**Background**

Builders of small assembly, labelling and packaging machines need a 200 W AC servo motor with a 60 mm flange and built-in position feedback. It replaces no other machine part: it must bolt to existing plates, take standard pulleys and run from existing drives.

The maker is a mid-sized motor firm with machining, grinding, presses, winding, a toolroom and assembly lines. Regular suppliers cover castings, forgings, sintered parts, extrusions, sheet metal, plastics, rubber, electronics, magnets and bearings.

**Goals**

- 200 W: 0.64 N m continuous at 3,000 rpm, 1.78 N m peak, 5,000 rpm at most.
- 2,500 pulses a turn, read as 10,000 counts.
- Rotor inertia at most 0.18 kg cm².
- Bearing life of 15,000 h at 3,000 rpm, with 245 N radially at the middle of the shaft end and 98 N of thrust.
- 100,000 motors a year, at a factory cost of at most 70 euros.

**Constraints**

- Mounting: 60 mm square flange, pilot 50 h7 x 3, four 4.5 mm holes on a 70 mm circle.
- Shaft end: 11 h6, its tip 30 mm in front of the mounting face; key 4 x 4 x 18, M4 thread 8 deep.
- Mounting face and pilot true to the shaft within 0.05 mm.
- Behind the mounting face at most 92 mm long; at most 48 mm above the shaft axis, leads aside. At most 1.0 kg.
- Drive: three-phase, 200 V, 283 V link, 1.6 A continuous, 4.9 A peak. Feedback: 5 V and a serial pair.
- Flying leads end in four-way and six-way Mini-Universal Mate-N-Lok plugs. Each lead stands a 50 N pull.
- Continuous duty at 40 °C on a dark aluminium plate of 130 x 120 x 12 mm.
- IP65, except at the shaft and plugs.

---

**What the brief fixes**

Power is 0.64 N m x 314 rad/s = 201 W. The drive's 1.6 A then asks for 0.4 N m per ampere. The radial load acts 15 mm in front of the mounting face. Lengths below count rearward from that face.

**1. Torque from 1.6 A**

The wound core is 55 mm outside, 31 in the bore and 21 long. Twelve teeth carry 92 turns each of 0.40 wire, and four coils in series make a phase of 3.3 ohm. Half the turns would need twice the current, which the drive lacks.

At 5,000 rpm the induced line voltage is √3 x 0.4/3 x 524 = 121 V, or 171 V at its crest, below the 283 V link. My estimate is 0.66 N m at 1.6 A and 1.84 N m at 4.9 A with hot magnets. A 15 mm stack, even with the 98 turns that fit, would give 0.66 x 15/21 x 98/92 = 0.50 N m.

**2. Separate teeth instead of a closed core**

The opening between tooth shoes is about 1.05 mm. A needle carrying wire 0.46 mm over its enamel has no working room there, and a wider opening costs torque and adds cogging. So each tooth is a separate stack, wound from outside. Round dovetails join the twelve into a ring.

**3. A small rotor that runs smoothly**

Eight crowned NdFeB magnets, 3 mm thick, sit on each half of the core. Glass tape brings the rotor to 30.1 mm, which leaves a gap of 0.45. A 34 mm rotor could be shorter, but at equal torque inertia grows with diameter squared: 0.16 x (34/30.1)² = 0.20 kg cm², over the limit.

Twelve slots and eight poles cog every 15°. The two halves are turned 7.5° against each other, so their cogging opposes, for a torque loss of 1 − cos 15° = 3.4%. At 5,000 rpm a 1.9 g magnet pulls outward with 0.0019 x 0.0134 x 524² = 7 N. That is 0.07 MPa on its glued face, where epoxy holds several MPa: a light load for glue and tape.

**4. Bearings for the belt pull**

The bearing centres lie at 12.5 and 54 mm. The rear one takes 245 x 27.5/41.5 = 162 N and the front one 407 N.

- **Front, 6202.** With 98 N of thrust and 33 N of preload, the equivalent load is 0.56 x 407 + 1.9 x 131 = 477 N. At a rating of 7.65 kN the life is (7,650/477)³ x 10⁶/180,000 = 22,900 h. A 6002, rated near 5.6 kN, would reach about 9,000 h.
- **Rear, 608.** It slides in its seat, and a wave washer preloads it. At a rating of 3.3 kN its life is (3,300/162)³ x 10⁶/180,000 = 47,000 h.
- **Shaft, C45.** The worst bending is where the 12 mm seal land meets the front journal: 245 x 19.7/170 = 28 MPa. Even if the step's sharp corner triples this, 85 MPa stay below the roughly 250 MPa that C45 bears in rotating bending.

A retaining plate behind the front bearing would start at 18 mm, but the potted winding starts at 17.8. I therefore take a bearing with a snap ring. The keeper lies round the bearing and presses on that ring from 15.3 to 16.5 mm, which saves length.

**5. A frame that carries heat and stays light**

The housing is an extruded 6063 tube 48 mm long, between die-cast A380 ends. Its corners are recessed for the mounting bolts. A one-piece cast can would avoid one joint, but 1° of draft over 48 mm leaves 0.84 mm a side to cut away. The sawn extrusion serves the cost aim. Iron for tube and ends would add some 0.35 kg and break the mass limit.

Copper loss is 3 x 1.6² x 3.3 = 25 W cold. I estimate about 42 W in all when hot, with the frame near 100 °C and the class F winding near 120 °C. Epoxy carries the end turns' heat to the housing. A frame this hot burns at a touch, as does the plate that cools it, so the motor's instructions call for a guard on the machine wherever hands can reach either, open enough for the cooling air.

The core is 0.08 mm larger than its bore. At 110 °C the aluminium outgrows the steel by 0.056 mm. A bore at its upper limit, +0.030, would then lose its grip, so retaining compound and potting hold the core too.

The price of this layout is two spigot joints, each with 0.010 to 0.059 mm of play.

**6. 10,000 counts beside a hot motor**

An on-axis magnetic chip is cheaper, but its usual error of some tenths of a degree spans several counts of 0.036°. A 26 mm glass disc with 1,250 lines, read by a chip that doubles them, gives 2,500 pulses. The hub slides on its stub and is locked over a shim, for a reading gap of 0.3 mm. A PPS base separates the reader from the bracket.

**7. Leads that cannot pull on solder**

Each jacket carries a crimped hexagon ferrule, 8 mm across flats. One lies in a cage of the outlet cover, the other in the pocket of a screwed plate. Silicone grommets seal the jackets. Collars at the cover screws limit gasket squeeze to a fifth. The leads have ETFE cores in cross-linked polyolefin jackets, as PVC would not bear this heat.

**Making 100,000 a year**

- Flange and bracket: die-cast, then turned on their seats, drilled and tapped.
- Housing: extruded, sawn, bored, milled and tapped.
- Laminations: stamped from M400-50A and stacked in the die by half-sheared pegs.
- Keeper, balance plates and terminals: stamped. Terminal pins: cut from brass wire.
- Encoder hub: turned from aluminium bar.
- Shaft: turned, knurled, milled, and ground on every seat.
- Insulators, encoder base and terminal block: moulded PPS. Covers, lead plate and emitter holder: moulded PBT, which costs less.
- Grommets and outlet gasket: moulded silicone. Encoder gasket: die-cut.
- Circuit boards: etched FR4; the two encoder boards are populated.
- Bought: bearings, magnets, seals, code disc, chips, connectors, leads and screws.

**Assembly and service**

1. Insulate and wind each tooth; close the ring; shrink on the housing at 140 °C.
2. Solder the connection board and terminals, then pot round a mandrel.
3. Fit the rear bracket with its O-ring and wave washer.
4. Press plates and core halves on the shaft; bond, wrap, balance and magnetise.
5. Fit bearings, circlip, flange and keeper; guide the rotor in; measure face and pilot against the shaft, and shift the rear bracket where needed; press in the lip seal.
6. Solder the power lead, screw down the earth and close the outlet cover.
7. Mount the encoder, align the detector to the running shaft and store the phase angle.
8. Plug in the encoder lead, close the cover, test, and add key and labels.

The encoder cover lifts off on a service loop. The potted winding cannot be repaired.

**Check against the brief**

- Continuous and peak torque, power: to be tested; the estimated margin is only about 3%.
- 5,000 rpm: voltage suffices by calculation; to be tested.
- 10,000 counts: to be tested; disc and chip give them by design.
- Inertia: met by estimate, 0.16 of 0.18 kg cm².
- Bearing life: 15,000 h of fatigue life met by calculation, 22,900 h in front, or about 19,000 h at the largest preload, and more at the rear; ratings to be confirmed in the catalogue. Grease life isn't shown: it halves with about every 15 K above 70 °C, and the frame is near 100 °C. A high-temperature grease must be specified for both bearings and its life worked out before release.
- Mounting and shaft sizes, plugs: met, with a 60 mm flange, pilot 50 h7 x 3, four 4.5 mm holes on 70 mm, tip at 30 mm, key 4 x 4 x 18, M4 x 8, and four-way and six-way Mate-N-Lok. The 11 h6 length is 26 mm, up to the shoulder of the seal land.
- Running from existing drives: to be tested.
- Trueness within 0.05 mm: missed at the tolerance limits. I estimate 0.06 to 0.07 mm at three sigma; about 2% of motors must be reseated. Face and pilot must therefore be measured on every motor before the encoder is mounted; where they exceed 0.05 mm, the rear bracket is shifted within its spigot play, and a motor that stays beyond is held back. The play can be as small as 0.010 mm and the pilot follows by only a third of the shift, so the gain has to be measured on trial motors, and the step costs an extra station.
- Length: met, 82.1 of 92 mm, over the screw heads. Height: met, 43 of 48 mm.
- Mass: met, about 0.8 of 1.0 kg.
- 50 N on the leads: to be tested, chiefly at the crimps.
- Continuous duty at 40 °C: to be tested. A bright plate would add about 20 K and bring the encoder chips close to their limit of 125 °C.
- IP65: to be tested.
- 100,000 a year: not shown. The processes suit it, but cycle times and stations must be worked out, first for winding 1.2 million teeth.
- Cost: not costed, so the 70 euros stay open until part prices and assembly time are added up. The extrusion, stamped stacks, die castings and PBT covers serve it.

**Open points**

The model that follows doesn't contain these yet, and they hold up the release:

- Bracket setting: until trial motors keep within 0.05 mm.
- Bearing grease: until a high-temperature grease is specified for both bearings and its life worked out.

design.py (build123d, millimetres) builds the pieces and their assembly, and ends with product, the parts list, where each made piece names the folder of its shop programs. Its other words: bodies: what moves as one, the first standing still; joins: how the copies of a body hold; joints: a tree, each at 0 in the pose drawn; flexible: thin and springy; cables: drawn only; order: each copy with the way it comes from, and how far; show: about six seconds of the product at work; stands: false if it is held, hung or bolted down; mounted: what a wall, door or bench holds; in_place: wound, tied or threaded where it sits; carries: the load of its use; yearly: how many are made in a year; spec: the ratings, loads, sizes and flows of such a product; drives: what moves each axis; tools: tool points with their payload; tolerances: datums, sizes and fits that matter, by piece. Part 1 of 3:

FILE: design.py
"""AC servo motor, 60 mm flange, 200 W at 3000 rpm, 200 V: 12 slots, 8 poles, optical encoder of 2500 pulses a turn.

Pieces round the shaft are built with z along it toward the rear and y up. Sizes named *_Z count from the mounting face.
"""
from math import ceil, cos, radians, sin, sqrt, tan

from build123d import *


# Front flange. Standard face: pilot 50 h7 x 3, four holes of 4.5 on PCD 70
FRAME, FLANGE_T, FLANGE_R = 60, 6.5, 4
PILOT_D, PILOT_H = 50, 3
MOUNT_PCD, MOUNT_D = 70, 4.5
RECESS_D, RECESS_Z = 29, 1.5
PORT_ALONG, PORT_OUT = 16.5, 26.5
NOTCH_W, NOTCH_DEPTH = 6.8, 3.5
SPIGOT_H, SPIGOT_WALL, SPIGOT_PLAY = 2.5, 1.5, 0.01  # g6 in H7 bores, which keeps both bearing seats in line
FRONT_HUB_D, FRONT_RELIEF_D, FRONT_WEB_Z, RIB_T, KEEPER_BOSS_W = 39.5, 30.5, 2, 2.5, 5
CAST_DRAFT, CORE_DRAFT, DRAFT, LEAST_DRAFT = 2.5, 4, 1, 0.5
LEAD_IN = 0.3
M3, M3_CLEAR, M25, M25_CLEAR = 3, 3.4, 2.5, 2.9

# Housing
HOUSING_L, LOBE, HOLLOW_R, LOBE_R = 48, 20, 6, 2
BORE_D, FRONT_BORE_D, PORT_DEPTH, OUTLET_THREAD_L = 55, 54.4, 9, 4.4  # the step between the bores stops the core
ORING_CORD, ORING_SEAT_W, ORING_SEAT_H = 1, 1.3, 0.8
WIRE_SLOT_L, WIRE_SLOT_W = 18, 4
EARTH_X, EARTH_Z, EARTH_TURN = -12, 45.5, 20  # the lug points toward the lead

# Rear bracket
BRACKET_T = 4
BRACKET_WEB, REAR_SPIGOT_H, REAR_HUB_D, BOSS_D, BOSS_H, BOSS_BORE = 3, 2, 27, 26, 2, 12
PEG_X, PEG_D, PEG_L, PEG_HOLE_D, PEG_HOLE_L = 26.3, 2, 2.5, 2.4, 2.5

# Bearings and their retainers: bore, outside, width, inner ring's outside
FRONT_BEARING, FRONT_BEARING_Z = (15, 35, 11, 21.4), 7  # 6202 NR: its snap ring lets the keeper lie round it, clear of the end turns
SNAP_GROOVE_D, SNAP_GROOVE_AT, SNAP_GROOVE_W, SNAP_D, SNAP_T = 33.17, 2.06, 1.65, 39.7, 1.02  # ISO 464, at the limits that set the ring lowest
SNAP_POCKET_D, SNAP_POCKET_H = 40.5, 1.3  # the ring stays off the pocket's floor, so the keeper presses the bearing onto its shoulder
REAR_BEARING, REAR_BEARING_Z = (8, 22, 7, 12.5), 50.5  # 608
BEARING_GRIP, FRONT_SEAT_PLAY, REAR_SEAT_PLAY = 0.008, 0.02, 0.01  # k6 journals; the front outer ring is bonded, the rear one slides
FRONT_JOURNAL_K6, REAR_JOURNAL_K6, FRONT_SEAT_G6, REAR_SEAT_G6 = (0.001, 0.012), (0.001, 0.01), (0.009, 0.025), (0.007, 0.02)  # ISO 286, over the bearings' sizes
FIT_POSITION, SHOULDER_PLACE = 0.025, 0.05  # for the fits that centre the shaft, and the faces that set the wave washer's room
SEAL_BORE, SEAL_D, SEAL_W = 12, 18, 3
SEAL_GRIP, SEAL_STOP_D, SEAL_STOP_T = 0.2, 16.5, 0.8
KEEPER_D, KEEPER_T, KEEPER_PCD, KEEPER_BORE, KEEPER_THREAD_L = 53, 1.2, 45, 35.4, 7
KEEPER_SINK_D, KEEPER_HOLE_D, KEEPER_MOUTH_D = 5.6, 4.2, 3.6  # countersunk screws leave room for the end turns
CLIP_GROOVE_D, GROOVE_W, CLIP_T = 14.3, 1.1, 1  # DIN 471
WAVE_D, WAVE_BORE, WAVE_T, WAVE_ROOM, WAVE_PRESS, WAVE_GAP_ANGLE = 21.5, 16, 0.25, 1, 0.2, 10

# Shaft. Standard end: 11 h6 x 30, key DIN 6885 A 4 x 4 x 18 in a P9 seat, M4 x 8
SHAFT_D, SHAFT_OUT, SHOULDER_Z, SEAL_RAMP = 11, 30, -4, 0.9
KEY_W, KEY_L, KEY_SEAT, KEY_SETBACK, KEY_GRIP = 4, 18, 2.5, 0.5, 0.02
END_THREAD, END_THREAD_L, END_DRILL, END_DRILL_L, END_SINK_D = 4, 8, 3.3, 11, 4.8
JOURNAL_Z, COLLAR_D, CORE_SEAT_D, KNURL_GRIP, NECK_D = 4.7, 19.5, 16, 0.06, 11  # the core seat is ground to this size over its knurl
STUB_D, STUB_L, STUB_PLAY, STUB_FLAT, STUB_FLAT_L = 6, 8.5, 0.01, 0.5, 5
RELIEF_DEPTH = 0.2

# Stator: four coils in series, in star, 3.3 ohm a phase. With the magnets at 110 C, 1.6 A give 0.66 N m and 4.9 A give 1.84.
# The rating holds at 40 C on an aluminium plate of 130 x 120 x 12: 42 W of loss bring the frame to about 100 C and the class F winding to 120 C.
SLOTS, SHEETS, SHEET_T, CORE_Z = 12, 42, 0.5, 23.5
INTERLOCK_D, INTERLOCK_H, TOOTH_INTERLOCK_X = 1.2, 0.25, (19, 25.2)  # half-sheared pegs, by which the die stacks the sheets
STATOR_BORE, SHRINK_FIT = 31, 0.08
TOOTH_W, SHOE_W, SHOE_X, YOKE_X = 4.4, 7, 16.2, 24.4
TONGUE_R, TONGUE_AT, TONGUE_OUT, TONGUE_PLAY = 0.6, 26.4, 0.3, 0.01  # a round dovetail
LINER_T, LINER_OVERHANG, LINER_LIP_END, LINER_FLAP_END = 0.2, 1.3, 22.7, 24.6  # 1.5 of creepage round each end of the paper, all of it in resin
TURNS, WIRE_D, COIL_BUILD = 92, 0.4, 2.85  # seven layers hold 98 turns at 0.459, the largest size over grade 2 enamel
SADDLE_R, CHEEK_H, INNER_CHEEK_H, INNER_CHEEK_W, OUTER_CHEEK_W, OUTER_CHEEK_X, CHEEK_SETBACK = 0.5, 4.8, 3.6, 7.8, 11.4, 26.3, 0.05
PIN_D, PIN_L, PIN_X, PIN_Y, PIN_FOOT, PIN_SHELF, PIN_GRIP = 0.8, 4.7, 25.1, 2.7, 1.7, 3.6, 0.01  # the foot is knurled and bites into its hole; it is drawn plain
PIN_CHAMFER, PIN_HOLE_D, PIN_SHELF_W = 0.15, 1.1, 2
RING_BOARD_D, RING_BOARD_BORE, RING_BOARD_T, FILL_NOTCH_D = 53.2, 33, 1, 5
POTTING_FRONT_Z, POTTING_REAR_Z = 17.8, 52  # 1 of resin or more covers end turns, board, pins and solder
POTTING_REBATE_D, BEARING_CLEAR = 35.4, 0.5  # room for the front bearing
PHASE_PITCH, PHASE_PAD_Y, TERMINAL_T, TERMINAL_W, TERMINAL_TIP_Y = 6.2, 20.3, 0.5, 1.2, 18.8
TERMINAL_HEAD_W, TERMINAL_HEAD_FOOT, TERMINAL_EYE_D, TERMINAL_EYE_H = 2.6, 1, 1.1, 5.3  # heights count from the housing's top
BLOCK_L, BLOCK_FRONT, BLOCK_BACK, BLOCK_H, BLOCK_DEPTH, BLOCK_PLAY = 20, 2.5, 1.4, 3, 3, 0.2

# Rotor: 0.16 kg cm2, 30.1 across over the wrap, which leaves a running gap of 0.45.
# Its two halves are turned against each other by half a cogging period, which leaves 2% of the rated torque from peak to peak.
POLES, ROTOR_AF, MAGNET_W, MAGNET_T, CROWN_R, ROTOR_RIB_H, SKEW = 8, 23.7, 9.2, 3, 11, 0.7, 7.5
GLUE_LINE, WRAP_T, BALANCE_D, BALANCE_T, ROTOR_INTERLOCK_R, BALANCE_HOLE_D = 0.05, 0.15, 28, 1.5, 10.5, 1.5

BASE_T, BASE_PLAY, BASE_SCREW_R, BASE_SCREW_ANGLE, EAR_W, EAR_T = 2.5, 0.2, 24.5, 45, 7, 2
WASHER_D, WASHER_BORE, WASHER_T = 6, 2.7, 0.5  # ISO 7089
POST_X, POST_D, POST_H, POST_HOLE_D, BOARD_HOLE_D, BOARD_T = 18, 4.8, 6.5, 1.8, 2.8, 1.2  # holder and main board follow the pin strip within their holes
HOLDER_D, HOLDER_WALL, HOLDER_H, LAMP_BRIDGE_W, LAMP_BRIDGE_AT = 44, 1.5, 9.5, 15.6, 15.4
HUB_D, HUB_L, HUB_PILOT_D, HUB_PILOT_L, SET_SCREW_AT, SET_SCREW_L = 14, 7.5, 11.2, 2, 4.8, 4
DISC_D, DISC_BORE, DISC_T, TRACK_R = 26, 11.6, 1, 11
CHIP_H, READ_GAP = 0.9, 0.3  # the hub slides on its stub, and is locked with a shim between chip and disc
DETECTOR_W, DETECTOR_T, DETECTOR_IN, DETECTOR_OUT = 20, 0.8, 7.3, 20
DETECTOR_PEG, DETECTOR_PEG_D, DETECTOR_HOLE_D = (7.5, -12), 1.5, 2.1  # on the motor, the board is set to the shaft's axis within this play and bonded
STRIP_PINS, STRIP_PITCH, STRIP_Y, STRIP_HOLE_D, STRIP_SOCKET_HOLE_D = 9, 1.27, -17.5, 0.65, 0.7
STRIP_W, STRIP_PIN, STRIP_TAIL, STRIP_SOCKET_H, STRIP_MATED = 2.1, 0.4, 2, 4.4, 3
LED_D, LED_RIM_D, LED_RIM_H, LED_H, LED_PITCH, LED_HOLE_D, LED_PLAY = 4.7, 5.4, 0.3, 5.4, 2.54, 0.7, 0.2  # TO-46
SOCKET_Y, SOCKET_W, SOCKET_L, SOCKET_H, SOCKET_PITCH, SOCKET_WAYS = 16.5, 9.5, 4, 4.25, 1.25, 5  # JST GH
BOARD_PLUG_W, BOARD_PLUG_L, BOARD_PLUG_H, BOARD_PLUG_IN, BOARD_PLUG_KEY = 7.5, 5.7, 3, 3, 3

# Encoder cover
BODY_L, COVER_WALL, COVER_EDGE_R = 79.5, 2, 1
HOOD_W, HOOD_TOP, HOOD_BEVEL, HOOD_FOOT, HOOD_SLOPE, HOOD_EXIT_Y = 26, 40.5, 3.5, 30.5, 45, 35
PLATE_W, PLATE_H, PLATE_T, PLATE_BEVEL, PLATE_SCREW_X = 24, 12.4, 3, 2, 9.8
HOOD_ROOM_W, PLATE_LIP, PLATE_BORE, PLATE_HOLE_D, PLATE_THREAD_L = 15.2, 1.2, 6.8, 2.4, 7.5
HEAD_NOTCH_DEPTH, SCREW_SEAT_D, SCREW_SEAT_H = 4.5, 5, 0.5
SCREW_COLUMN_D, NOTCH_COLUMN_D, NOTCH_CORE_D, NOTCH_CORE_IN, INSIDE_R = 7.8, 10.4, 5, 0.4, 0.5
COVER_GASKET_GAP, SQUEEZE = 0.8, 1.25  # gaskets are drawn free, and are squeezed by a fifth
SPACER_D, SPACER_HOLE_D = 5, 5.2  # a collar at each cover screw reaches through the gasket and sets its gap
GROMMET_T, GROMMET_GRIP, GROMMET_BORE, STOP_RIB_X = 5, 0.3, 6, 4.2  # grommets are drawn free

# Power outlet cover, built with z up and y toward the rear
OUTLET_Z, OUTLET_L, OUTLET_W, OUTLET_H, OUTLET_WALL = 24, 32, 34.5, 12, 1.8
OUTLET_EAVE, OUTLET_TOP_W, OUTLET_TOP_L, OUTLET_EDGE_R = 6, 30, 26, 0.8
OUTLET_POCKET_X, OUTLET_SCREW_X, OUTLET_SCREW_Y, OUTLET_POCKET_FLOOR = 13, 14, 13, 6
OUTLET_GASKET_GAP, OUTLET_GASKET_LIP, MOUTH_W, LEAD_HEIGHT = 1, 0.3, 8, 4.5
NEST_W, POWER_GROMMET_T, CLAMP_RIB_T, OUTLET_WINDOW_L = 11, 3.5, 1.2, 20  # the squeezed grommet fills 85% of its nest
OUTLET_GROOVE_W, OUTLET_GROOVE_H = 1.1, 5

# Leads and plugs (Mini-Universal Mate-N-Lok)
LEAD_D, POWER_CORE_D, SIGNAL_CORE_D = 6.5, 1.5, 0.9
PLUG_PITCH, PLUG_WALL, PLUG_BODY_L, PLUG_NOSE_L, PLUG_NOSE_W = 4.14, 0.75, 13.5, 10, 3.7
PLUG_ENTRY, PLUG_LATCH = 3, [(10, 0), (12.5, 0), (12.5, 1.5), (18.5, 1.5), (18.5, 0.4), (19.5, 0.4), (21.5, 2), (21.5, 2.7), (3, 3.5), (3, 2.3), (10, 1.5)]
SLEEVE_L, SLEEVE_NECK_L, SLEEVE_NECK_D, SLEEVE_T, POWER_BARE, SIGNAL_BARE = 12, 7, 4.2, 0.5, 26, 15
CLAMP_W, CLAMP_AF, CLAMP_BITE, CLAMP_PLAY = 2.5, 8, 0.4, 0.3
LUG_D, LUG_BORE, LUG_T, LUG_L, LUG_BARREL_D, LUG_BARREL_L = 5.5, 3.2, 0.8, 8.5, 3, 4
LOCK_WASHER_D, LOCK_WASHER_T = 6, 0.4  # DIN 6798
LABEL_T, CAUTION_LABEL, CAUTION_Z, RATING_LABEL, WARNING_SIDE = 0.1, (32, 12), 31, (16, 25), 11

# Places that follow from the sizes
HALF = FRAME / 2
STACK = SHEETS * SHEET_T
SLOT_ANGLE, POLE_ANGLE = 360 / SLOTS, 360 / POLES
BRACKET_Z = FLANGE_T + HOUSING_L
BASE_Z = BRACKET_Z + BRACKET_T
COVER_Z = BASE_Z + COVER_GASKET_GAP
COVER_L = BODY_L - COVER_Z
COLLAR_Z = FRONT_BEARING_Z + FRONT_BEARING[2]
SNAP_Z = COLLAR_Z - SNAP_GROOVE_AT - SNAP_GROOVE_W
KEEPER_Z = SNAP_Z + SNAP_T
SEAT_MOUTH_Z = KEEPER_Z - SNAP_POCKET_H
WAVE_Z = REAR_BEARING_Z + REAR_BEARING[2]
FRONT_RACE_Z, REAR_RACE_Z = FRONT_BEARING_Z + FRONT_BEARING[2] / 2, REAR_BEARING_Z + REAR_BEARING[2] / 2
RING_BOARD_Z = CORE_Z + STACK + CHEEK_H
WIRE_SLOT_Z = RING_BOARD_Z + RING_BOARD_T + TERMINAL_T / 2
READER_Z = BASE_Z + BASE_T
DISC_Z = READER_Z + DETECTOR_T + CHIP_H + READ_GAP
HUB_Z = DISC_Z + DISC_T - HUB_PILOT_L
SHAFT_END_Z = READER_Z + STUB_L
MAIN_BOARD_Z = READER_Z + HOLDER_H
KEY_Z = -SHAFT_OUT + KEY_SETBACK + KEY_L / 2
SADDLE_H, LINER_L = LINER_OVERHANG + SADDLE_R, STACK + 2 * LINER_OVERHANG
COIL_IN, COIL_OUT, COIL_EYE_W, COIL_EYE_L = SHOE_X + LINER_T, YOKE_X - LINER_T, TOOTH_W + 2 * LINER_T, STACK + 2 * SADDLE_H
MAGNET_X, MAGNET_L = ROTOR_AF / 2 + GLUE_LINE, STACK / 2 - 2 * GLUE_LINE
FRONT_SPIGOT_R, SPIGOT_R = (FRONT_BORE_D - SPIGOT_PLAY) / 2, (BORE_D - SPIGOT_PLAY) / 2
UPRIGHT = Rot(-90, 0, 0)
BLOCK = Pos(0, HALF, WIRE_SLOT_Z) * UPRIGHT
HOOD_EXIT = Location((0, HOOD_EXIT_Y, (HOOD_EXIT_Y - HOOD_FOOT) / tan(radians(HOOD_SLOPE))), (90 - HOOD_SLOPE, 0, 0))  # z points in along the lead


def polar(radius, angle):
    return radius * cos(radians(angle)), radius * sin(radians(angle))


def turned(point, angle):
    c, s = polar(1, angle)
    return point[0] * c - point[1] * s, point[0] * s + point[1] * c


QUARTERS = (0, 90, 180, 270)
TOOTH_ANGLES = [k * SLOT_ANGLE for k in range(SLOTS)]
MOUNT_HOLES = [polar(MOUNT_PCD / 2, 45 + a) for a in QUARTERS]
PORTS = [turned((-PORT_ALONG, PORT_OUT), a) for a in QUARTERS]
COVER_SCREWS = [turned((PORT_ALONG, PORT_OUT), a) for a in QUARTERS]
COVER_PEGS = [(-PEG_X, 0), (PEG_X, 0)]
KEEPER_SCREWS = [polar(KEEPER_PCD / 2, a) for a in (90, 210, 330)]
TOOTH_PINS = [(PIN_X, -PIN_Y), (PIN_X, PIN_Y)]
PINS = [turned(pin, a) for a in TOOTH_ANGLES for pin in TOOTH_PINS]
PHASE_PADS = [(x, PHASE_PAD_Y) for x in (PHASE_PITCH, 0, -PHASE_PITCH)]
TERMINAL_PLACES = [Pos(x, TERMINAL_T / 2, 0) * Rot(90, 0, 0) for x, _ in PHASE_PADS]  # in their block
TOOTH_INTERLOCKS = [(x, 0) for x in TOOTH_INTERLOCK_X]
ROTOR_INTERLOCKS = [polar(ROTOR_INTERLOCK_R, a + POLE_ANGLE / 2) for a in QUARTERS]
PLATE_SCREWS = [(-PLATE_SCREW_X, 0), (PLATE_SCREW_X, 0)]
BASE_SCREWS = [polar(BASE_SCREW_R, BASE_SCREW_ANGLE + a) for a in (0, 180)]
POSTS = [(-POST_X, 0), (POST_X, 0)]
DETECTOR_PEGS = [(side * DETECTOR_PEG[0], DETECTOR_PEG[1]) for side in (-1, 1)]
STRIP_HOLES = [((k - (STRIP_PINS - 1) / 2) * STRIP_PITCH, STRIP_Y) for k in range(STRIP_PINS)]
LED_HOLES = [(side * LED_PITCH / 2, -TRACK_R) for side in (-1, 1)]
OUTLET_SCREWS = [(side * OUTLET_SCREW_X, OUTLET_SCREW_Y) for side in (-1, 1)]
OUTLET_THREADS, EARTH_THREAD = [(x, OUTLET_Z + y - FLANGE_T) for x, y in OUTLET_SCREWS], (EARTH_X, EARTH_Z - FLANGE_T)


# ---------------------------------------------------------------- shared sketches
def outline(corners, plane=Plane.XY):
    """A face through corners (u, v), or (u, v, radius) where one is rounded."""
    with BuildSketch(plane) as sketch:
        with BuildLine():
            Polyline(*[c[:2] for c in corners], close=True)
        make_face()
        for u, v, radius in (c for c in corners if len(c) == 3):
            fillet(sketch.vertices().sort_by_distance((u, v, 0))[0], radius)
    return sketch.sketch


def ring(outside, bore, z=0):
    with BuildSketch(Plane.XY.offset(z)) as sketch:
        Circle(outside / 2)
        Circle(bore / 2, mode=Mode.SUBTRACT)
    return sketch.sketch


def discs(places, d, z=0):
    with BuildSketch(Plane.XY.offset(z)) as sketch:
        with Locations(*places):
            Circle(d / 2)
    return sketch.sketch


def hexagon(across_flats, z=0):
    with BuildSketch(Plane.XY.offset(z)) as sketch:
        RegularPolygon(across_flats / 2, 6, major_radius=False)
    return sketch.sketch


def body_corners(inset=0):
    """The body's section: a square whose corners are recessed for the mounting bolts."""
    side, lobe, edge = HALF - inset, LOBE - inset, max(LOBE_R - inset, 1)
    quarter = [(side, lobe, edge), (lobe, lobe, HOLLOW_R + inset), (lobe, side, edge)]
    return [(*turned(c, a), c[2]) for a in QUARTERS for c in quarter]


def head_notches():
    """The pinwheel of notches, open to the edge, that take the heads of the body screws."""
    with BuildSketch() as sketch:
        with PolarLocations(0, len(QUARTERS)):
            with Locations((-PORT_ALONG, HALF)):
                SlotCenterToCenter(2 * (HALF - PORT_OUT), NOTCH_W, rotation=90)
    return sketch.sketch


def slant(height, angle):
    return height * tan(radians(angle))


def drafted(section, height, angle):
    """A level section drawn up (or down) by height; its sides lean in by angle, or out if that is negative."""
    with BuildPart() as prisms:
        for foot in section.faces():
            with BuildPart() as prism:
                extrude(foot, height, dir=(0, 0, 1))
                sides = prism.faces().filter_by(lambda face: abs(face.normal_at().Z) < 0.5)
                draft(sides, Plane(foot.center(), z_dir=(0, 0, height)), angle)
    return prisms.part


def inside_corners(part):
    """The sharp, hollow edges of a part."""
    sides = {}
    for face in part.faces():
        for edge in face.edges():
            sides.setdefault(edge, []).append(face.normal_at(edge @ 0.5))
    return [edge for edge, n in sides.items() if n[0].get_angle(n[-1]) > 25 and part.is_inside(edge @ 0.5 + (n[0] - n[-1]).normalized() * 0.05)]


# ---------------------------------------------------------------- flange, housing, bracket
def keeper_bosses(stock):
    """Three heavy ribs from the hub to the spigot, which take the keeper's screws"""
    inside, reach, outside = FRONT_BEARING[1] / 2, (KEEPER_PCD + KEEPER_BOSS_W) / 2, SPIGOT_R - SPIGOT_WALL + LEAD_IN
    foot, top, end = FRONT_WEB_Z - 1, FLANGE_T + SPIGOT_H, KEEPER_Z + stock
    with BuildSketch(Plane.XY.offset(end)) as ends:
        with PolarLocations(inside, len(KEEPER_SCREWS), start_angle=90):
            Rectangle(HALF - inside, KEEPER_BOSS_W - 2 * slant(stock, CORE_DRAFT), align=(Align.MIN, Align.CENTER))
    with BuildPart() as bosses:
        add(drafted(ends.sketch, foot - end, -CORE_DRAFT))
        revolve(outline([(0, foot), (outside, foot), (outside, top), (reach - stock * (outside - reach) / (KEEPER_Z - top), end), (0, end)], Plane.XZ), Axis.Z, mode=Mode.INTERSECT)
    return bosses.part


def flange_body(stock=0):
    """The flange without its bores: plate, pilot, spigot and bearing hub, cored between hub and spigot."""
    hub, rim, top = FRONT_HUB_D / 2, SPIGOT_R - SPIGOT_WALL, FLANGE_T + SPIGOT_H
    hub_end, lean = SEAT_MOUTH_Z + stock, slant(stock, CORE_DRAFT)
    with BuildPart() as body:
        with BuildSketch():
            RectangleRounded(FRAME, FRAME, FLANGE_R)
        extrude(amount=FLANGE_T, taper=CAST_DRAFT)
        revolve(outline([(0, -PILOT_H), (PILOT_D / 2 - LEAD_IN, -PILOT_H), (PILOT_D / 2, LEAD_IN - PILOT_H), (PILOT_D / 2, FLANGE_T), (FRONT_SPIGOT_R, FLANGE_T),
                         (FRONT_SPIGOT_R, top - LEAD_IN), (FRONT_SPIGOT_R - LEAD_IN, top), (rim - 1, top), (rim - 1, hub_end), (0, hub_end)], Plane.XZ), Axis.Z)
        revolve(outline([(hub - lean, hub_end), (hub + slant(SEAT_MOUTH_Z - FRONT_WEB_Z, CORE_DRAFT), FRONT_WEB_Z, 1.5),
                         (rim - slant(top - FRONT_WEB_Z, CORE_DRAFT), FRONT_WEB_Z, 1.5), (rim + slant(hub_end - top, CORE_DRAFT), hub_end)], Plane.XZ),
                Axis.Z, mode=Mode.SUBTRACT)
        add(keeper_bosses(stock))
        with BuildSketch(Plane.XY.offset(FRONT_WEB_Z - 1)):  # ribs
            with PolarLocations((hub + rim) / 2, len(KEEPER_SCREWS), start_angle=270):
                Rectangle(rim - hub + 2, RIB_T)
        extrude(amount=FLANGE_T - FRONT_WEB_Z + 1, taper=CORE_DRAFT)
        fillet([edge for edge in inside_corners(body.part) if 1 < edge.bounding_box().min.Z < top - LEAD_IN and edge.length < FRAME], INSIDE_R)
    return body.part


def flange_bore():
    """(radius, z) from the recess through the seal's bore and its stop to the bearing seat and the snap ring's pocket."""
    seat, seal_end = (FRONT_BEARING[1] + FRONT_SEAT_PLAY) / 2, RECESS_Z + SEAL_W
    return [(RECESS_D / 2, -PILOT_H), (RECESS_D / 2, RECESS_Z), (SEAL_D / 2 + LEAD_IN, RECESS_Z), (SEAL_D / 2, RECESS_Z + LEAD_IN), (SEAL_D / 2, seal_end),
            (SEAL_STOP_D / 2, seal_end), (SEAL_STOP_D / 2, seal_end + SEAL_STOP_T), (FRONT_RELIEF_D / 2, seal_end + SEAL_STOP_T),
            (FRONT_RELIEF_D / 2, FRONT_BEARING_Z), (seat, FRONT_BEARING_Z), (seat, SEAT_MOUTH_Z - LEAD_IN), (seat + LEAD_IN, SEAT_MOUTH_Z),
            (SNAP_POCKET_D / 2, SEAT_MOUTH_Z), (SNAP_POCKET_D / 2, KEEPER_Z)]


def make_front_flange():
    with BuildPart() as flange:
        add(flange_body())
        revolve(outline([(0, -PILOT_H), *flange_bore(), (0, KEEPER_Z)], Plane.XZ), Axis.Z, mode=Mode.SUBTRACT)
        extrude(discs(MOUNT_HOLES, MOUNT_D), FLANGE_T, mode=Mode.SUBTRACT)
        extrude(discs(PORTS, M3_CLEAR), FLANGE_T, mode=Mode.SUBTRACT)
        extrude(head_notches(), NOTCH_DEPTH, mode=Mode.SUBTRACT)
        extrude(discs(KEEPER_SCREWS, M25, KEEPER_Z), -KEEPER_THREAD_L, mode=Mode.SUBTRACT)
        with Locations(*[(x, y, KEEPER_Z) for x, y in KEEPER_SCREWS]):
            CounterSinkHole(M25 / 2, KEEPER_MOUTH_D / 2, KEEPER_THREAD_L, counter_sink_angle=90)
    return flange.part


def housing_mouth(bore_d):
    """(radius, depth) of the O-ring seat and the lead-in at one end of the bore."""
    seat, bore = BORE_D / 2 + ORING_SEAT_W, bore_d / 2
    return [(seat, 0), (seat, ORING_SEAT_H), (bore + LEAD_IN, ORING_SEAT_H), (bore, ORING_SEAT_H + LEAD_IN)]


def make_housing():
    top, step = Plane.XZ.offset(-HALF), CORE_Z - FLANGE_T
    with BuildPart() as housing:
        extrude(outline(body_corners()), HOUSING_L)
        revolve(outline([(0, 0), *housing_mouth(FRONT_BORE_D), (FRONT_BORE_D / 2, step), (BORE_D / 2, step),
                         *[(r, HOUSING_L - z) for r, z in reversed(housing_mouth(BORE_D))], (0, HOUSING_L)], Plane.XZ), Axis.Z, mode=Mode.SUBTRACT)
        extrude(ring(BORE_D + 2 * RELIEF_DEPTH, STATOR_BORE, step), GROOVE_W, mode=Mode.SUBTRACT)  # relief at the step
        extrude(discs(PORTS, M3), PORT_DEPTH, mode=Mode.SUBTRACT)
        extrude(discs(PORTS, M3, HOUSING_L), -PORT_DEPTH, mode=Mode.SUBTRACT)
        with BuildSketch(top):  # wire slot and earth thread, both within the gasket
            with Locations((0, WIRE_SLOT_Z - FLANGE_T)):
                SlotOverall(WIRE_SLOT_L, WIRE_SLOT_W)
            with Locations(EARTH_THREAD):
                Circle(M3 / 2)
        extrude(amount=HALF / 2, mode=Mode.SUBTRACT)
        with BuildSketch(top):  # the outlet cover's threads are blind, so that no water follows its screws in
            add(discs(OUTLET_THREADS, M25))
        extrude(amount=OUTLET_THREAD_L, mode=Mode.SUBTRACT)
    return housing.part


def bracket_body():
    """The rear bracket without its bores: plate, spigot, bearing hub and the encoder's pilot."""
    hub, rim, web, mouth = REAR_HUB_D / 2, SPIGOT_R - SPIGOT_WALL, BRACKET_T - BRACKET_WEB, REAR_BEARING_Z - BRACKET_Z
    top = BRACKET_T + BOSS_H
    with BuildPart() as body:
        add(drafted(outline(body_corners()), BRACKET_T, CAST_DRAFT))
        revolve(outline([(0, mouth), (rim - 1, mouth), (rim - 1, -REAR_SPIGOT_H), (SPIGOT_R - LEAD_IN, -REAR_SPIGOT_H), (SPIGOT_R, LEAD_IN - REAR_SPIGOT_H), (SPIGOT_R, web),
                         (BOSS_D / 2, web), (BOSS_D / 2, top - LEAD_IN), (BOSS_D / 2 - LEAD_IN, top), (0, top)], Plane.XZ), Axis.Z)
        revolve(outline([(hub, mouth), (hub + slant(web - mouth, 2 * CORE_DRAFT), web, 1.5), (rim - slant(web + REAR_SPIGOT_H, 2 * CORE_DRAFT), web, 1.5),
                         (rim - slant(mouth + REAR_SPIGOT_H, 2 * CORE_DRAFT), mouth)], Plane.XZ), Axis.Z, mode=Mode.SUBTRACT)
    return body.part


def bracket_bore():
    """(radius, z) from the mouth of the bearing seat through the floor on which the wave washer bears."""
    seat, mouth, floor = (REAR_BEARING[1] + REAR_SEAT_PLAY) / 2, REAR_BEARING_Z - BRACKET_Z, WAVE_Z + WAVE_ROOM - BRACKET_Z
    return [(seat + LEAD_IN, mouth), (seat, mouth + LEAD_IN), (seat, floor), (BOSS_BORE / 2, floor), (BOSS_BORE / 2, BRACKET_T + BOSS_H)]


def make_rear_bracket():
    bore = bracket_bore()
    with BuildPart() as bracket:
        add(bracket_body())
        revolve(outline([(0, bore[0][1]), *bore, (0, bore[-1][1])], Plane.XZ), Axis.Z, mode=Mode.SUBTRACT)
        extrude(discs(PORTS, M3_CLEAR), BRACKET_T, mode=Mode.SUBTRACT)
        extrude(discs(COVER_SCREWS, M25), BRACKET_T, mode=Mode.SUBTRACT)
        extrude(discs(BASE_SCREWS, M25, BRACKET_T), -BRACKET_T - REAR_SPIGOT_H, mode=Mode.SUBTRACT)
        extrude(discs(COVER_PEGS, PEG_HOLE_D, BRACKET_T), -PEG_HOLE_L, mode=Mode.SUBTRACT)
    return bracket.part


def make_bearing_keeper():
    """Goes on over the rotor, is centred by the front bearing and bears on its snap ring"""
    with BuildPart() as keeper:
        extrude(ring(KEEPER_D, KEEPER_BORE), KEEPER_T)
        with Locations(*[(x, y, KEEPER_T) for x, y in KEEPER_SCREWS]):
            CounterSinkHole(KEEPER_HOLE_D / 2, KEEPER_SINK_D / 2, counter_sink_angle=90)
    return keeper.part


# ---------------------------------------------------------------- stator
def interlocked(section, places):
    """A sheet with pegs above and pits below."""
    with BuildPart() as sheet:
        extrude(section, SHEET_T)
        extrude(discs(places, INTERLOCK_D, SHEET_T), INTERLOCK_H)
        extrude(discs(places, INTERLOCK_D), INTERLOCK_H, mode=Mode.SUBTRACT)
    return sheet.part


def tooth_section():
    """One tooth along x with its share of the yoke, without the dovetail."""
    edge = SLOT_ANGLE / 2
    side = [(0, SHOE_W / 2), (SHOE_X, SHOE_W / 2, 0.3), (SHOE_X, TOOTH_W / 2, 0.3), (YOKE_X, TOOTH_W / 2, 0.3), (YOKE_X, HALF), (HALF, HALF)]
    with BuildSketch() as section:
        add(ring(BORE_D + SHRINK_FIT, STATOR_BORE), rotation=180)
        add(outline([(x, -y, *r) for x, y, *r in side] + side[::-1]), mode=Mode.INTERSECT)
        Polygon((0, 0), polar(FRAME, -edge), polar(FRAME, edge), align=None, mode=Mode.INTERSECT)
    return section.sketch


def make_stator_lamination():
    """The tongue on one side hooks into the next segment's groove, so that the ring holds together"""
    with BuildSketch() as section:
        add(tooth_section())
        with Locations(turned((TONGUE_AT, TONGUE_OUT), SLOT_ANGLE / 2)):
            Circle(TONGUE_R)
        with Locations(turned((TONGUE_AT, TONGUE_OUT), -SLOT_ANGLE / 2)):
            Circle(TONGUE_R + TONGUE_PLAY, mode=Mode.SUBTRACT)
    return interlocked(section.sketch, TOOTH_INTERLOCKS)


def slot_middle(x, inset=0):
    """The point at x on the middle line of the slot beside the tooth, or that far short of it."""
    return x, slant(x, SLOT_ANGLE / 2) - inset / cos(radians(SLOT_ANGLE / 2))


def liner_corners(inset=0):
    """The paper's outside, or with an inset its inside: lip, yoke, tooth, shoe, and the flap that closes over coil and lip."""
    yoke, tooth, shoe, lip = YOKE_X - inset, TOOTH_W / 2 + inset, SHOE_X + inset, LINER_T + GLUE_LINE + inset
    bends = [slot_middle(yoke, lip), (yoke, tooth), (shoe, tooth), slot_middle(shoe, inset)]
    return [turned((LINER_LIP_END, -lip), SLOT_ANGLE / 2), *[(*bend, 2 * LINER_T - inset) for bend in bends], turned((LINER_FLAP_END, -inset), SLOT_ANGLE / 2)]


def make_slot_liner():
    """One piece of slot paper round each side of a coil: it parts the wire from the iron, and two flaps part it from the next phase"""
    with BuildPart() as liner:
        extrude(outline(liner_corners() + liner_corners(LINER_T)[::-1]), LINER_L / 2, both=True)
    return liner.part


def cheek_sections():
    """The cheeks stand between the bore and the coil, and behind the coil on the yoke."""
    with BuildSketch() as inner:
        Rectangle(COIL_IN, INNER_CHEEK_W, align=(Align.MIN, Align.CENTER))
        with Locations(Rot(0, 0, 180)):
            Circle(STATOR_BORE / 2 + CHEEK_SETBACK, mode=Mode.SUBTRACT)
    with BuildSketch() as outer:
        with Locations((COIL_OUT, 0)):
            Rectangle(OUTER_CHEEK_X - COIL_OUT, OUTER_CHEEK_W, align=(Align.MIN, Align.CENTER))
    return inner.sketch, outer.sketch


def liner_rebates():
    """Room for the ends of both liners, beside the saddle and under the cheeks."""
    with BuildPart() as rebates:
        extrude(outline([(SHOE_X, TOOTH_W / 2), (YOKE_X, TOOTH_W / 2), (YOKE_X, OUTER_CHEEK_W), (SHOE_X, OUTER_CHEEK_W)]), LINER_OVERHANG)
        mirror(about=Plane.XZ)
    return rebates.part


def pin_shelves():
    """Two notches in the outer cheek, over whose floors the coil's ends reach the pins."""
    with BuildPart() as shelves:
        with Locations(*[(x, y, PIN_SHELF) for x, y in TOOTH_PINS]):
            Box(2 * PIN_SHELF_W, PIN_SHELF_W, CHEEK_H, align=(Align.CENTER, Align.CENTER, Align.MIN))
    return shelves.part


def make_tooth_insulator():
    """A saddle and two cheeks on the stack's end, which lap over the ends of the liners"""
    (inner, outer), edge = cheek_sections(), COIL_EYE_W / 2
    with BuildPart() as insulator:
        add(drafted(inner, INNER_CHEEK_H, LEAST_DRAFT))
        add(drafted(outer, CHEEK_H, LEAST_DRAFT))
        extrude(outline([(-edge, 0), (edge, 0), (edge, SADDLE_H, SADDLE_R), (-edge, SADDLE_H, SADDLE_R)], Plane.YZ.offset(SHOE_X)), YOKE_X - SHOE_X)
        add(liner_rebates(), mode=Mode.SUBTRACT)
        add(pin_shelves(), mode=Mode.SUBTRACT)
        extrude(discs(TOOTH_PINS, PIN_D - PIN_GRIP, PIN_FOOT), CHEEK_H, mode=Mode.SUBTRACT)
        extrude(discs(TOOTH_INTERLOCKS, INTERLOCK_D + 2 * GLUE_LINE), 2 * INTERLOCK_H, mode=Mode.SUBTRACT)
    return insulator.part


def make_coil():
    """One tooth's winding, which builds up as the slot widens, with both wire ends wrapped round their pins."""
    foot, corner = COIL_EYE_W / 2, WIRE_D / 2 + GLUE_LINE
    top = foot + COIL_BUILD
    full = COIL_IN + (top - slot_middle(COIL_IN, LINER_T)[1]) / tan(radians(SLOT_ANGLE / 2))
    with BuildPart() as coil:
        with BuildSketch(Plane.YZ, mode=Mode.PRIVATE) as eye:
            RectangleRounded(COIL_EYE_W, COIL_EYE_L, SADDLE_R)
        side = outline([(COIL_IN, foot, corner), (COIL_OUT, foot, corner), (COIL_OUT, top), (full, top), (*slot_middle(COIL_IN, LINER_T), corner)], Plane.XY.offset(LINER_L / 2))
        sweep(side, eye.sketch.wire())
        with BuildSketch(Plane.XY.offset(STACK / 2 + PIN_SHELF)):
            with Locations(*TOOTH_PINS):
                Rectangle(PIN_X - COIL_OUT + 1, WIRE_D, align=(Align.MAX, Align.CENTER))
                Circle(PIN_D / 2 + WIRE_D)
                Circle(PIN_D / 2, mode=Mode.SUBTRACT)
        extrude(amount=2 * WIRE_D)
    return coil.part


def wound_tooth():
    """The room that one tooth takes with its liners, insulators, coil and pins."""
    inner, outer = cheek_sections()
    with BuildPart() as tooth:
        extrude(tooth_section(), STACK / 2, both=True)
        extrude(outline(liner_corners()), LINER_L / 2, both=True)
        mirror(about=Plane.XZ)
        with Locations((SHOE_X, 0)):
            Box(YOKE_X - SHOE_X, COIL_EYE_W + 2 * SADDLE_R, COIL_EYE_L + 2 * SADDLE_R, align=(Align.MIN, Align.CENTER, Align.CENTER))
        extrude(inner, STACK / 2 + INNER_CHEEK_H, both=True)
        extrude(outer, STACK / 2 + CHEEK_H, both=True)
        add(Pos(0, 0, STACK / 2) * pin_shelves(), mode=Mode.SUBTRACT)
        add(make_coil())
        extrude(discs(TOOTH_PINS, PIN_HOLE_D, STACK / 2 + PIN_FOOT), PIN_L)
    return tooth.part


def make_potting():
    """Epoxy, cast under vacuum, buries end turns, board and joints; it insulates them, and carries their heat to the housing.

    What soaks in between the turns and round the liners is left out
    """
    rebate, floor = POTTING_REBATE_D / 2, COLLAR_Z + BEARING_CLEAR
    with BuildPart() as potting:
        revolve(outline([(STATOR_BORE / 2, floor), (rebate, floor), (rebate + floor - POTTING_FRONT_Z, POTTING_FRONT_Z),
                         (FRONT_BORE_D / 2, POTTING_FRONT_Z), (FRONT_BORE_D / 2, CORE_Z), (BORE_D / 2, CORE_Z),
                         (BORE_D / 2, POTTING_REAR_Z), (STATOR_BORE / 2, POTTING_REAR_Z)], Plane.XZ), Axis.Z)
        with BuildSketch(Plane(BLOCK).offset(-BLOCK_DEPTH)):
            SlotOverall(WIRE_SLOT_L, WIRE_SLOT_W)
        extrude(amount=-BLOCK_DEPTH)
        split(bisect_by=Plane.XY.offset(POTTING_REAR_Z), keep=Keep.BOTTOM)
        tooth = Pos(0, 0, CORE_Z + STACK / 2) * wound_tooth()
        add([Rot(0, 0, a) * tooth for a in TOOTH_ANGLES], mode=Mode.SUBTRACT)
        add(Pos(0, 0, RING_BOARD_Z) * make_connection_board(), mode=Mode.SUBTRACT)
        add([BLOCK * make_terminal_block(), *[BLOCK * place * make_phase_terminal() for place in TERMINAL_PLACES]], mode=Mode.SUBTRACT)
    return potting.part


def make_terminal_pin():
    with BuildPart() as pin:
        Cylinder(PIN_D / 2, PIN_L, align=(Align.CENTER, Align.CENTER, Align.MIN))
        chamfer(pin.edges().filter_by(GeomType.CIRCLE), PIN_CHAMFER)
    return pin.part


def make_connection_board():
    """Joins the coils in series and in star. Its bore clears the potting mandrel, and the notches in its rim let resin in and air out"""
    with BuildPart() as board:
        with BuildSketch():
            add(ring(RING_BOARD_D, RING_BOARD_BORE))
            with PolarLocations(RING_BOARD_D / 2, SLOTS, start_angle=SLOT_ANGLE / 2):
                Circle(FILL_NOTCH_D / 2, mode=Mode.SUBTRACT)
            add(discs(PINS, PIN_HOLE_D), mode=Mode.SUBTRACT)
        extrude(amount=RING_BOARD_T)
    return board.part


def make_phase_terminal():
    """A blade that lies on the connection board, with a solder eye under the outlet cover; y = 0 is the housing's top"""
    blade, head, top = TERMINAL_W / 2, TERMINAL_HEAD_W / 2, TERMINAL_EYE_H + TERMINAL_HEAD_W / 2
    side = [(blade, TERMINAL_TIP_Y - HALF, 0.4), (blade, TERMINAL_HEAD_FOOT, 0.3), (head, TERMINAL_HEAD_FOOT, 0.3), (head, top, 1)]
    with BuildPart() as terminal:
        extrude(outline(side + [(-x, y, r) for x, y, r in side[::-1]]), TERMINAL_T)
        with Locations((0, TERMINAL_EYE_H)):
            Hole(TERMINAL_EYE_D / 2)
    return terminal.part


def make_terminal_block():
    """Moulded round the three terminals. It plugs the wire slot up to its head; z = 0 is the housing's top, and y points to the front"""
    with BuildPart() as block:
        with BuildSketch():
            SlotOverall(WIRE_SLOT_L - BLOCK_PLAY, WIRE_SLOT_W - BLOCK_PLAY)
        extrude(amount=-BLOCK_DEPTH)
        chamfer(block.faces().sort_by(Axis.Z)[0].edges(), LEAD_IN)
        with BuildSketch():
            with Locations((0, (BLOCK_FRONT - BLOCK_BACK) / 2)):
                RectangleRounded(BLOCK_L, BLOCK_FRONT + BLOCK_BACK, 1)
        extrude(amount=BLOCK_H)
        add([place * make_phase_terminal() for place in TERMINAL_PLACES], mode=Mode.SUBTRACT)
    return block.part


# ---------------------------------------------------------------- rotor
def shaft_steps():
    """(diameter, from z, to z) of the output end, seal land, front journal, collar, core seat, neck, rear journal and encoder stub."""
    ends = [-SHAFT_OUT, SHOULDER_Z, JOURNAL_Z, COLLAR_Z, CORE_Z - BALANCE_T, CORE_Z + STACK + BALANCE_T + 1, REAR_BEARING_Z, READER_Z, SHAFT_END_Z]
    sizes = [SHAFT_D, SEAL_BORE, FRONT_BEARING[0] + BEARING_GRIP, COLLAR_D, CORE_SEAT_D + KNURL_GRIP, NECK_D, REAR_BEARING[0] + BEARING_GRIP, STUB_D - STUB_PLAY]
    return list(zip(sizes, ends, ends[1:]))


def shaft_profile(steps):
    """(radius, z) along the steps, each with a lead-in on the side from which its part goes on."""
    points = []
    for d, start, end in steps:
        r = d / 2
        points += [(r - LEAD_IN, start), (r, start + LEAD_IN), (r, end)] if start <= COLLAR_Z else [(r, start), (r, end - LEAD_IN), (r - LEAD_IN, end)]
    points[3:5] = [(SEAL_BORE / 2, SHOULDER_Z + SEAL_RAMP)]  # a ramp lifts the seal's lip onto its land
    return points

def shaft_grooves():
    """(root diameter, from z) of the circlip's groove and of the reliefs at the shoulders that locate."""
    return [(CLIP_GROOVE_D, FRONT_BEARING_Z - GROOVE_W), (FRONT_BEARING[0] - 2 * RELIEF_DEPTH, COLLAR_Z - GROOVE_W),
            (CORE_SEAT_D - 2 * RELIEF_DEPTH, CORE_Z - BALANCE_T), (REAR_BEARING[0] - 2 * RELIEF_DEPTH, REAR_BEARING_Z), (STUB_D - 2 * RELIEF_DEPTH, READER_Z)]


def make_shaft():
    tip = -SHAFT_OUT
    with BuildPart() as shaft:
        revolve(outline([(0, tip), *shaft_profile(shaft_steps()), (0, SHAFT_END_Z)], Plane.XZ), Axis.Z)
        for root, z in shaft_grooves():
            extrude(ring(2 * COLLAR_D, root, z), GROOVE_W, mode=Mode.SUBTRACT)
        thread, drill = END_THREAD / 2, END_DRILL / 2
        revolve(outline([(0, tip), (END_SINK_D / 2, tip), (thread, tip + END_SINK_D / 2 - thread), (thread, tip + END_THREAD_L), (drill, tip + END_THREAD_L),
                         (drill, tip + END_DRILL_L), (0, tip + END_DRILL_L + slant(drill, 31))], Plane.XZ), Axis.Z, mode=Mode.SUBTRACT)
        with BuildSketch(Plane.XZ.offset(KEY_SEAT - SHAFT_D / 2)):  # the key seat is open at the tip
            with Locations((0, KEY_Z - KEY_W / 2)):
                SlotOverall(KEY_L + KEY_W, KEY_W - KEY_GRIP, rotation=90)
        extrude(amount=-KEY_W, mode=Mode.SUBTRACT)
        with Locations((0, STUB_D / 2 - STUB_FLAT, SHAFT_END_Z)):  # flat for the hub's set screw
            Box(STUB_D, STUB_D, STUB_FLAT_L, align=(Align.CENTER, Align.MIN, Align.MAX), mode=Mode.SUBTRACT)
    return shaft.part


def make_key():
    with BuildPart() as key:
        with BuildSketch(Plane.XZ):
            SlotOverall(KEY_L, KEY_W, rotation=90)
        extrude(amount=-KEY_W)
        chamfer(key.faces().filter_by(Axis.Y).edges(), 0.2)
    return key.part


def make_rotor_lamination():
    """Eight flats for the magnets, with a locating rib between each two"""
    flat, seat = ROTOR_AF / 2, MAGNET_W / 2 + GLUE_LINE
    pole = [(flat + ROTOR_RIB_H, -seat, 0.3), (flat, -seat, 0.25), (flat, seat, 0.25), (flat + ROTOR_RIB_H, seat, 0.3)]
    with BuildSketch() as section:
        add(outline([(*turned(c, k * POLE_ANGLE), c[2]) for k in range(POLES) for c in pole]))
        Circle(CORE_SEAT_D / 2, mode=Mode.SUBTRACT)
    return interlocked(section.sketch, ROTOR_INTERLOCKS)


def make_magnet():
    """Flat below and crowned above, against cogging"""
    with BuildPart() as magnet:
        with BuildSketch() as section:
            Rectangle(2 * MAGNET_T, MAGNET_W, align=(Align.MIN, Align.CENTER))
            with Locations(Location((MAGNET_T - CROWN_R, 0), 180)):
                Circle(CROWN_R, mode=Mode.INTERSECT)
            fillet(section.vertices(), 0.3)
        extrude(amount=MAGNET_L)
    return magnet.part


def make_magnet_wrap():
    with BuildPart() as wrap:
        extrude(ring(2 * (MAGNET_X + MAGNET_T + WRAP_T), 2 * (MAGNET_X + MAGNET_T)), STACK)
    return wrap.part


def make_balance_plate():
    """Its holes take the pegs of the core's end sheet"""
    with BuildPart() as plate:
        extrude(ring(BALANCE_D, CORE_SEAT_D), BALANCE_T)
        with Locations(*ROTOR_INTERLOCKS):
            Hole(BALANCE_HOLE_D / 2)
    return plate.part


# ---------------------------------------------------------------- bearings and seals
def make_inner_ring(bearing):
    bore, _, width, shoulder = bearing
    with BuildPart() as inner:
        extrude(ring(shoulder, bore), width)
        chamfer(inner.edges().filter_by(GeomType.CIRCLE).group_by(SortBy.RADIUS)[0], LEAD_IN)
        extrude(ring(shoulder + 1, shoulder - 1, width / 3), width / 3, mode=Mode.SUBTRACT)  # the race
    return inner.part


def make_outer_ring(bearing):
    _, outside, width, shoulder = bearing
    with BuildPart() as outer:
        extrude(ring(outside, shoulder + 0.1), width)
        chamfer(outer.edges().filter_by(GeomType.CIRCLE).group_by(SortBy.RADIUS)[-1], LEAD_IN)
        extrude(ring(shoulder + 1, shoulder - 0.9, width / 3 + 0.02), width / 3 - 0.04)  # the row of balls
    return outer.part


def make_front_outer_ring():
    """The snap ring comes fitted, and lies against the front wall of its groove; its gap is left out"""
    with BuildPart() as outer:
        add(make_outer_ring(FRONT_BEARING))
        extrude(ring(SNAP_D, SNAP_GROOVE_D, SNAP_Z - FRONT_BEARING_Z), SNAP_GROOVE_W, mode=Mode.SUBTRACT)
        extrude(ring(SNAP_D, SNAP_GROOVE_D, SNAP_Z - FRONT_BEARING_Z), SNAP_T)
    return outer.part


def make_circlip():
    lugs = [(side * 2.3, 8.7) for side in (-1, 1)]
    with BuildPart() as clip:
        with BuildSketch():
            with Locations((0, -0.4)):
                Circle(CLIP_GROOVE_D / 2 + 1.8)
            add(discs(lugs, 3.4))
            add(discs(lugs, 1.7), mode=Mode.SUBTRACT)
            Circle(CLIP_GROOVE_D / 2, mode=Mode.SUBTRACT)
            Rectangle(1.6, CLIP_GROOVE_D, align=(Align.CENTER, Align.MIN), mode=Mode.SUBTRACT)
        extrude(amount=CLIP_T)
    return clip.part


def make_wave_washer():
    """Three waves, open at one trough and 2.1 high when free, which still press with 30 N once the bearings' play is taken up; drawn a little higher than their room"""
    rise, start = WAVE_ROOM + WAVE_PRESS - WAVE_T, 90 + WAVE_GAP_ANGLE // 2
    rims = [Edge.make_spline([(*polar(d / 2, a), rise * (1 + sin(radians(3 * a))) / 2) for a in range(start, start + 360, WAVE_GAP_ANGLE)]) for d in (WAVE_BORE, WAVE_D)]
    with BuildPart() as washer:
        add(Solid.extrude(Face.make_surface_from_curves(*rims), (0, 0, WAVE_T)))
    return washer.part


def make_shaft_seal():
    lip, rim = SEAL_BORE / 2, (SEAL_D + SEAL_GRIP) / 2
    with BuildPart() as seal:
        revolve(outline([(lip + 0.4, 0), (lip + 1.2, 0), (lip + 1.5, 0.3), (lip + 1.8, 0), (rim, 0), (rim, SEAL_W - LEAD_IN), (rim - LEAD_IN, SEAL_W), (rim - 1, SEAL_W),
                         (rim - 1, 1.2), (lip + 1.1, 1.2), (lip + 0.6, SEAL_W - 0.4), (lip - 0.1, SEAL_W - 0.8), (lip + 0.4, 1)], Plane.XZ), Axis.Z)
    return seal.part


def make_o_ring():
    with BuildPart() as o_ring:
        Torus((BORE_D + ORING_CORD) / 2, ORING_CORD / 2)
    return o_ring.part


# ---------------------------------------------------------------- encoder
def hub_profile():
    """(radius, z) of the outside, from the pilot's end over the disc's seat to the free end."""
    pilot, rim = HUB_PILOT_D / 2, HUB_D / 2
    return [(pilot - LEAD_IN, 0), (pilot, LEAD_IN), (pilot, HUB_PILOT_L), (rim, HUB_PILOT_L), (rim, HUB_L)]


def make_encoder_hub():
    bore = STUB_D / 2
    with BuildPart() as hub:
        revolve(outline([*hub_profile(), (bore + LEAD_IN, HUB_L), (bore, HUB_L - LEAD_IN), (bore, LEAD_IN), (bore + LEAD_IN, 0)], Plane.XZ), Axis.Z)
        with BuildSketch(Plane.XZ):
            with Locations((0, SET_SCREW_AT)):
                Circle(M3 / 2)
        extrude(amount=-HUB_D, mode=Mode.SUBTRACT)
    return hub.part


def make_code_disc():
    """The bore leaves room to centre the tracks optically before the glue sets"""
    with BuildPart() as disc:
        extrude(ring(DISC_D, DISC_BORE), DISC_T)
    return disc.part


def make_encoder_base():
    """Bonded on the bracket's pilot and screwed down under washers; it keeps the bracket's heat from the reader"""
    with BuildPart() as base:
        with BuildSketch() as plan:
            SlotCenterToCenter(2 * BASE_SCREW_R, EAR_W, rotation=BASE_SCREW_ANGLE)
            with Locations(Rot(0, 0, BASE_SCREW_ANGLE)):
                Circle(HOLDER_D / 2)
            fillet(plan.vertices().sort_by_distance((0, 0, 0))[:4], 1.5)
        extrude(amount=BASE_T)
        extrude(ring(FRAME, HOLDER_D, EAR_T), BASE_T, mode=Mode.SUBTRACT)
        extrude(discs(BASE_SCREWS, WASHER_D + 0.5, EAR_T), BASE_T, mode=Mode.SUBTRACT)
        Hole((BOSS_D + BASE_PLAY) / 2)
        chamfer(base.faces().sort_by(Axis.Z)[0].inner_wires()[0].edges(), LEAD_IN)
        with BuildSketch():
            add(discs(BASE_SCREWS, M25_CLEAR))
            with Locations((0, STRIP_Y)):  # window under the pin strip's tails
                SlotCenterToCenter(STRIP_PINS * STRIP_PITCH, 2.4)
        extrude(amount=BASE_T, mode=Mode.SUBTRACT)
        add(drafted(discs(POSTS, POST_D, BASE_T), POST_H, DRAFT))
        extrude(discs(POSTS, POST_HOLE_D, BASE_T + 0.5), POST_H, mode=Mode.SUBTRACT)
        chamfer(base.edges().group_by(Axis.Z)[-1], LEAD_IN)
        add(drafted(discs(DETECTOR_PEGS, DETECTOR_PEG_D, BASE_T), DETECTOR_T + 0.4, 5))
    return base.part


def make_emitter_holder():
    """A dust ring round the disc, with a bridge for the emitter and two lugs that lie on the base's posts"""
    top, inside = Plane.XY.offset(HOLDER_H), HOLDER_D / 2 - HOLDER_WALL
    lean, root = slant(HOLDER_H, DRAFT), inside + HOLDER_WALL / 2
    with BuildPart() as holder:
        revolve(outline([(inside + lean + LEAD_IN, 0), (HOLDER_D / 2 - lean, 0), (HOLDER_D / 2, HOLDER_H), (inside, HOLDER_H), (inside + lean, LEAD_IN)], Plane.XZ), Axis.Z)
        for angle, reach, width in ((0, POST_X, POST_D), (180, POST_X, POST_D), (270, LAMP_BRIDGE_AT, LAMP_BRIDGE_W)):
            with BuildSketch(top, mode=Mode.PRIVATE) as lug:
                SlotCenterPoint(polar(HOLDER_D / 2, angle), polar(reach, angle), width)
                with Locations(Rot(0, 0, 90)):
                    Circle(root, mode=Mode.INTERSECT)
            add(drafted(lug.sketch, POST_H - HOLDER_H, DRAFT))
        fillet(inside_corners(holder.part), INSIDE_R)
        with BuildSketch(top):  # window for the strip socket
            with Locations((0, STRIP_Y)):
                RectangleRounded(STRIP_PINS * STRIP_PITCH + 0.8, STRIP_W + 0.8, 0.5)
        extrude(amount=-HOLDER_H, mode=Mode.SUBTRACT)
        extrude(discs(POSTS, BOARD_HOLE_D), HOLDER_H, mode=Mode.SUBTRACT)
        with Locations((0, -TRACK_R, HOLDER_H)):
            CounterBoreHole((LED_D + LED_PLAY) / 2, (LED_RIM_D + LED_PLAY) / 2, LED_RIM_H + LED_PLAY)
    return holder.part


def make_detector_board():
    with BuildPart() as board:
        with BuildSketch() as plan:
            with Locations((0, -DETECTOR_IN)):
                Rectangle(DETECTOR_W, DETECTOR_OUT, align=(Align.CENTER, Align.MAX))
            Circle(DETECTOR_OUT, mode=Mode.INTERSECT)
            fillet(plan.vertices(), 1)
            add(discs(DETECTOR_PEGS, DETECTOR_HOLE_D), mode=Mode.SUBTRACT)
            add(discs(STRIP_HOLES, STRIP_HOLE_D), mode=Mode.SUBTRACT)
        extrude(amount=DETECTOR_T)
    return board.part


def make_main_board():
    with BuildPart() as board:
        with BuildSketch():
            Circle(HOLDER_D / 2)
            for places, d in ((POSTS, BOARD_HOLE_D), (STRIP_HOLES, STRIP_SOCKET_HOLE_D), (LED_HOLES, LED_HOLE_D)):
                add(discs(places, d), mode=Mode.SUBTRACT)
        extrude(amount=BOARD_T)
    return board.part


def make_emitter():
    """The lens looks down -z, and the clipped leads point up through the main board."""
    with BuildPart() as emitter:
        Cylinder(LED_D / 2, LED_H, align=(Align.CENTER, Align.CENTER, Align.MAX))
        fillet(emitter.edges().sort_by(Axis.Z)[0], LED_D / 3)
        Cylinder(LED_RIM_D / 2, LED_RIM_H, align=(Align.CENTER, Align.CENTER, Align.MAX))
        with GridLocations(LED_PITCH, 0, 2, 1):
            Box(0.45, 0.45, BOARD_T + 1, align=(Align.CENTER, Align.CENTER, Align.MIN))
    return emitter.part


def make_pin_strip():
    """Stands on the detector board; the main board's socket plugs onto it, and lifts off again."""
    spacer = HOLDER_H - DETECTOR_T - STRIP_SOCKET_H
    with BuildPart() as strip:
        Box(STRIP_PINS * STRIP_PITCH, STRIP_W, spacer, align=(Align.CENTER, Align.CENTER, Align.MIN))
        with Locations(*[(x, 0, -STRIP_TAIL) for x, _ in STRIP_HOLES]):
            Box(STRIP_PIN, STRIP_PIN, STRIP_TAIL + spacer + STRIP_MATED, align=(Align.CENTER, Align.CENTER, Align.MIN))
    return strip.part


def make_strip_socket():
    """Hangs under the main board, with its tails up through it."""
    with BuildPart() as socket:
        Box(STRIP_PINS * STRIP_PITCH, STRIP_W, STRIP_SOCKET_H, align=(Align.CENTER, Align.CENTER, Align.MAX))
        with GridLocations(STRIP_PITCH, 0, STRIP_PINS, 1):
            Box(STRIP_PIN, STRIP_PIN, STRIP_TAIL, align=(Align.CENTER, Align.CENTER, Align.MIN))
        with Locations(*[(x, 0, -STRIP_SOCKET_H) for x, _ in STRIP_HOLES]):
            Box(STRIP_PIN, STRIP_PIN, STRIP_MATED + 0.5, align=(Align.CENTER, Align.CENTER, Align.MIN), mode=Mode.SUBTRACT)
    return socket.part


def make_board_socket():
    """The mouth looks along +y; a slot in the roof keys the plug and takes its latch."""
    with BuildPart() as socket:
        Box(SOCKET_W, SOCKET_L, SOCKET_H)
        with Locations((0, SOCKET_L / 2, 0)):
            Box(BOARD_PLUG_W, BOARD_PLUG_IN, BOARD_PLUG_H, align=(Align.CENTER, Align.MAX, Align.CENTER), mode=Mode.SUBTRACT)
            Box(BOARD_PLUG_KEY, BOARD_PLUG_IN, SOCKET_H, align=(Align.CENTER, Align.MAX, Align.MIN), mode=Mode.SUBTRACT)
    return socket.part
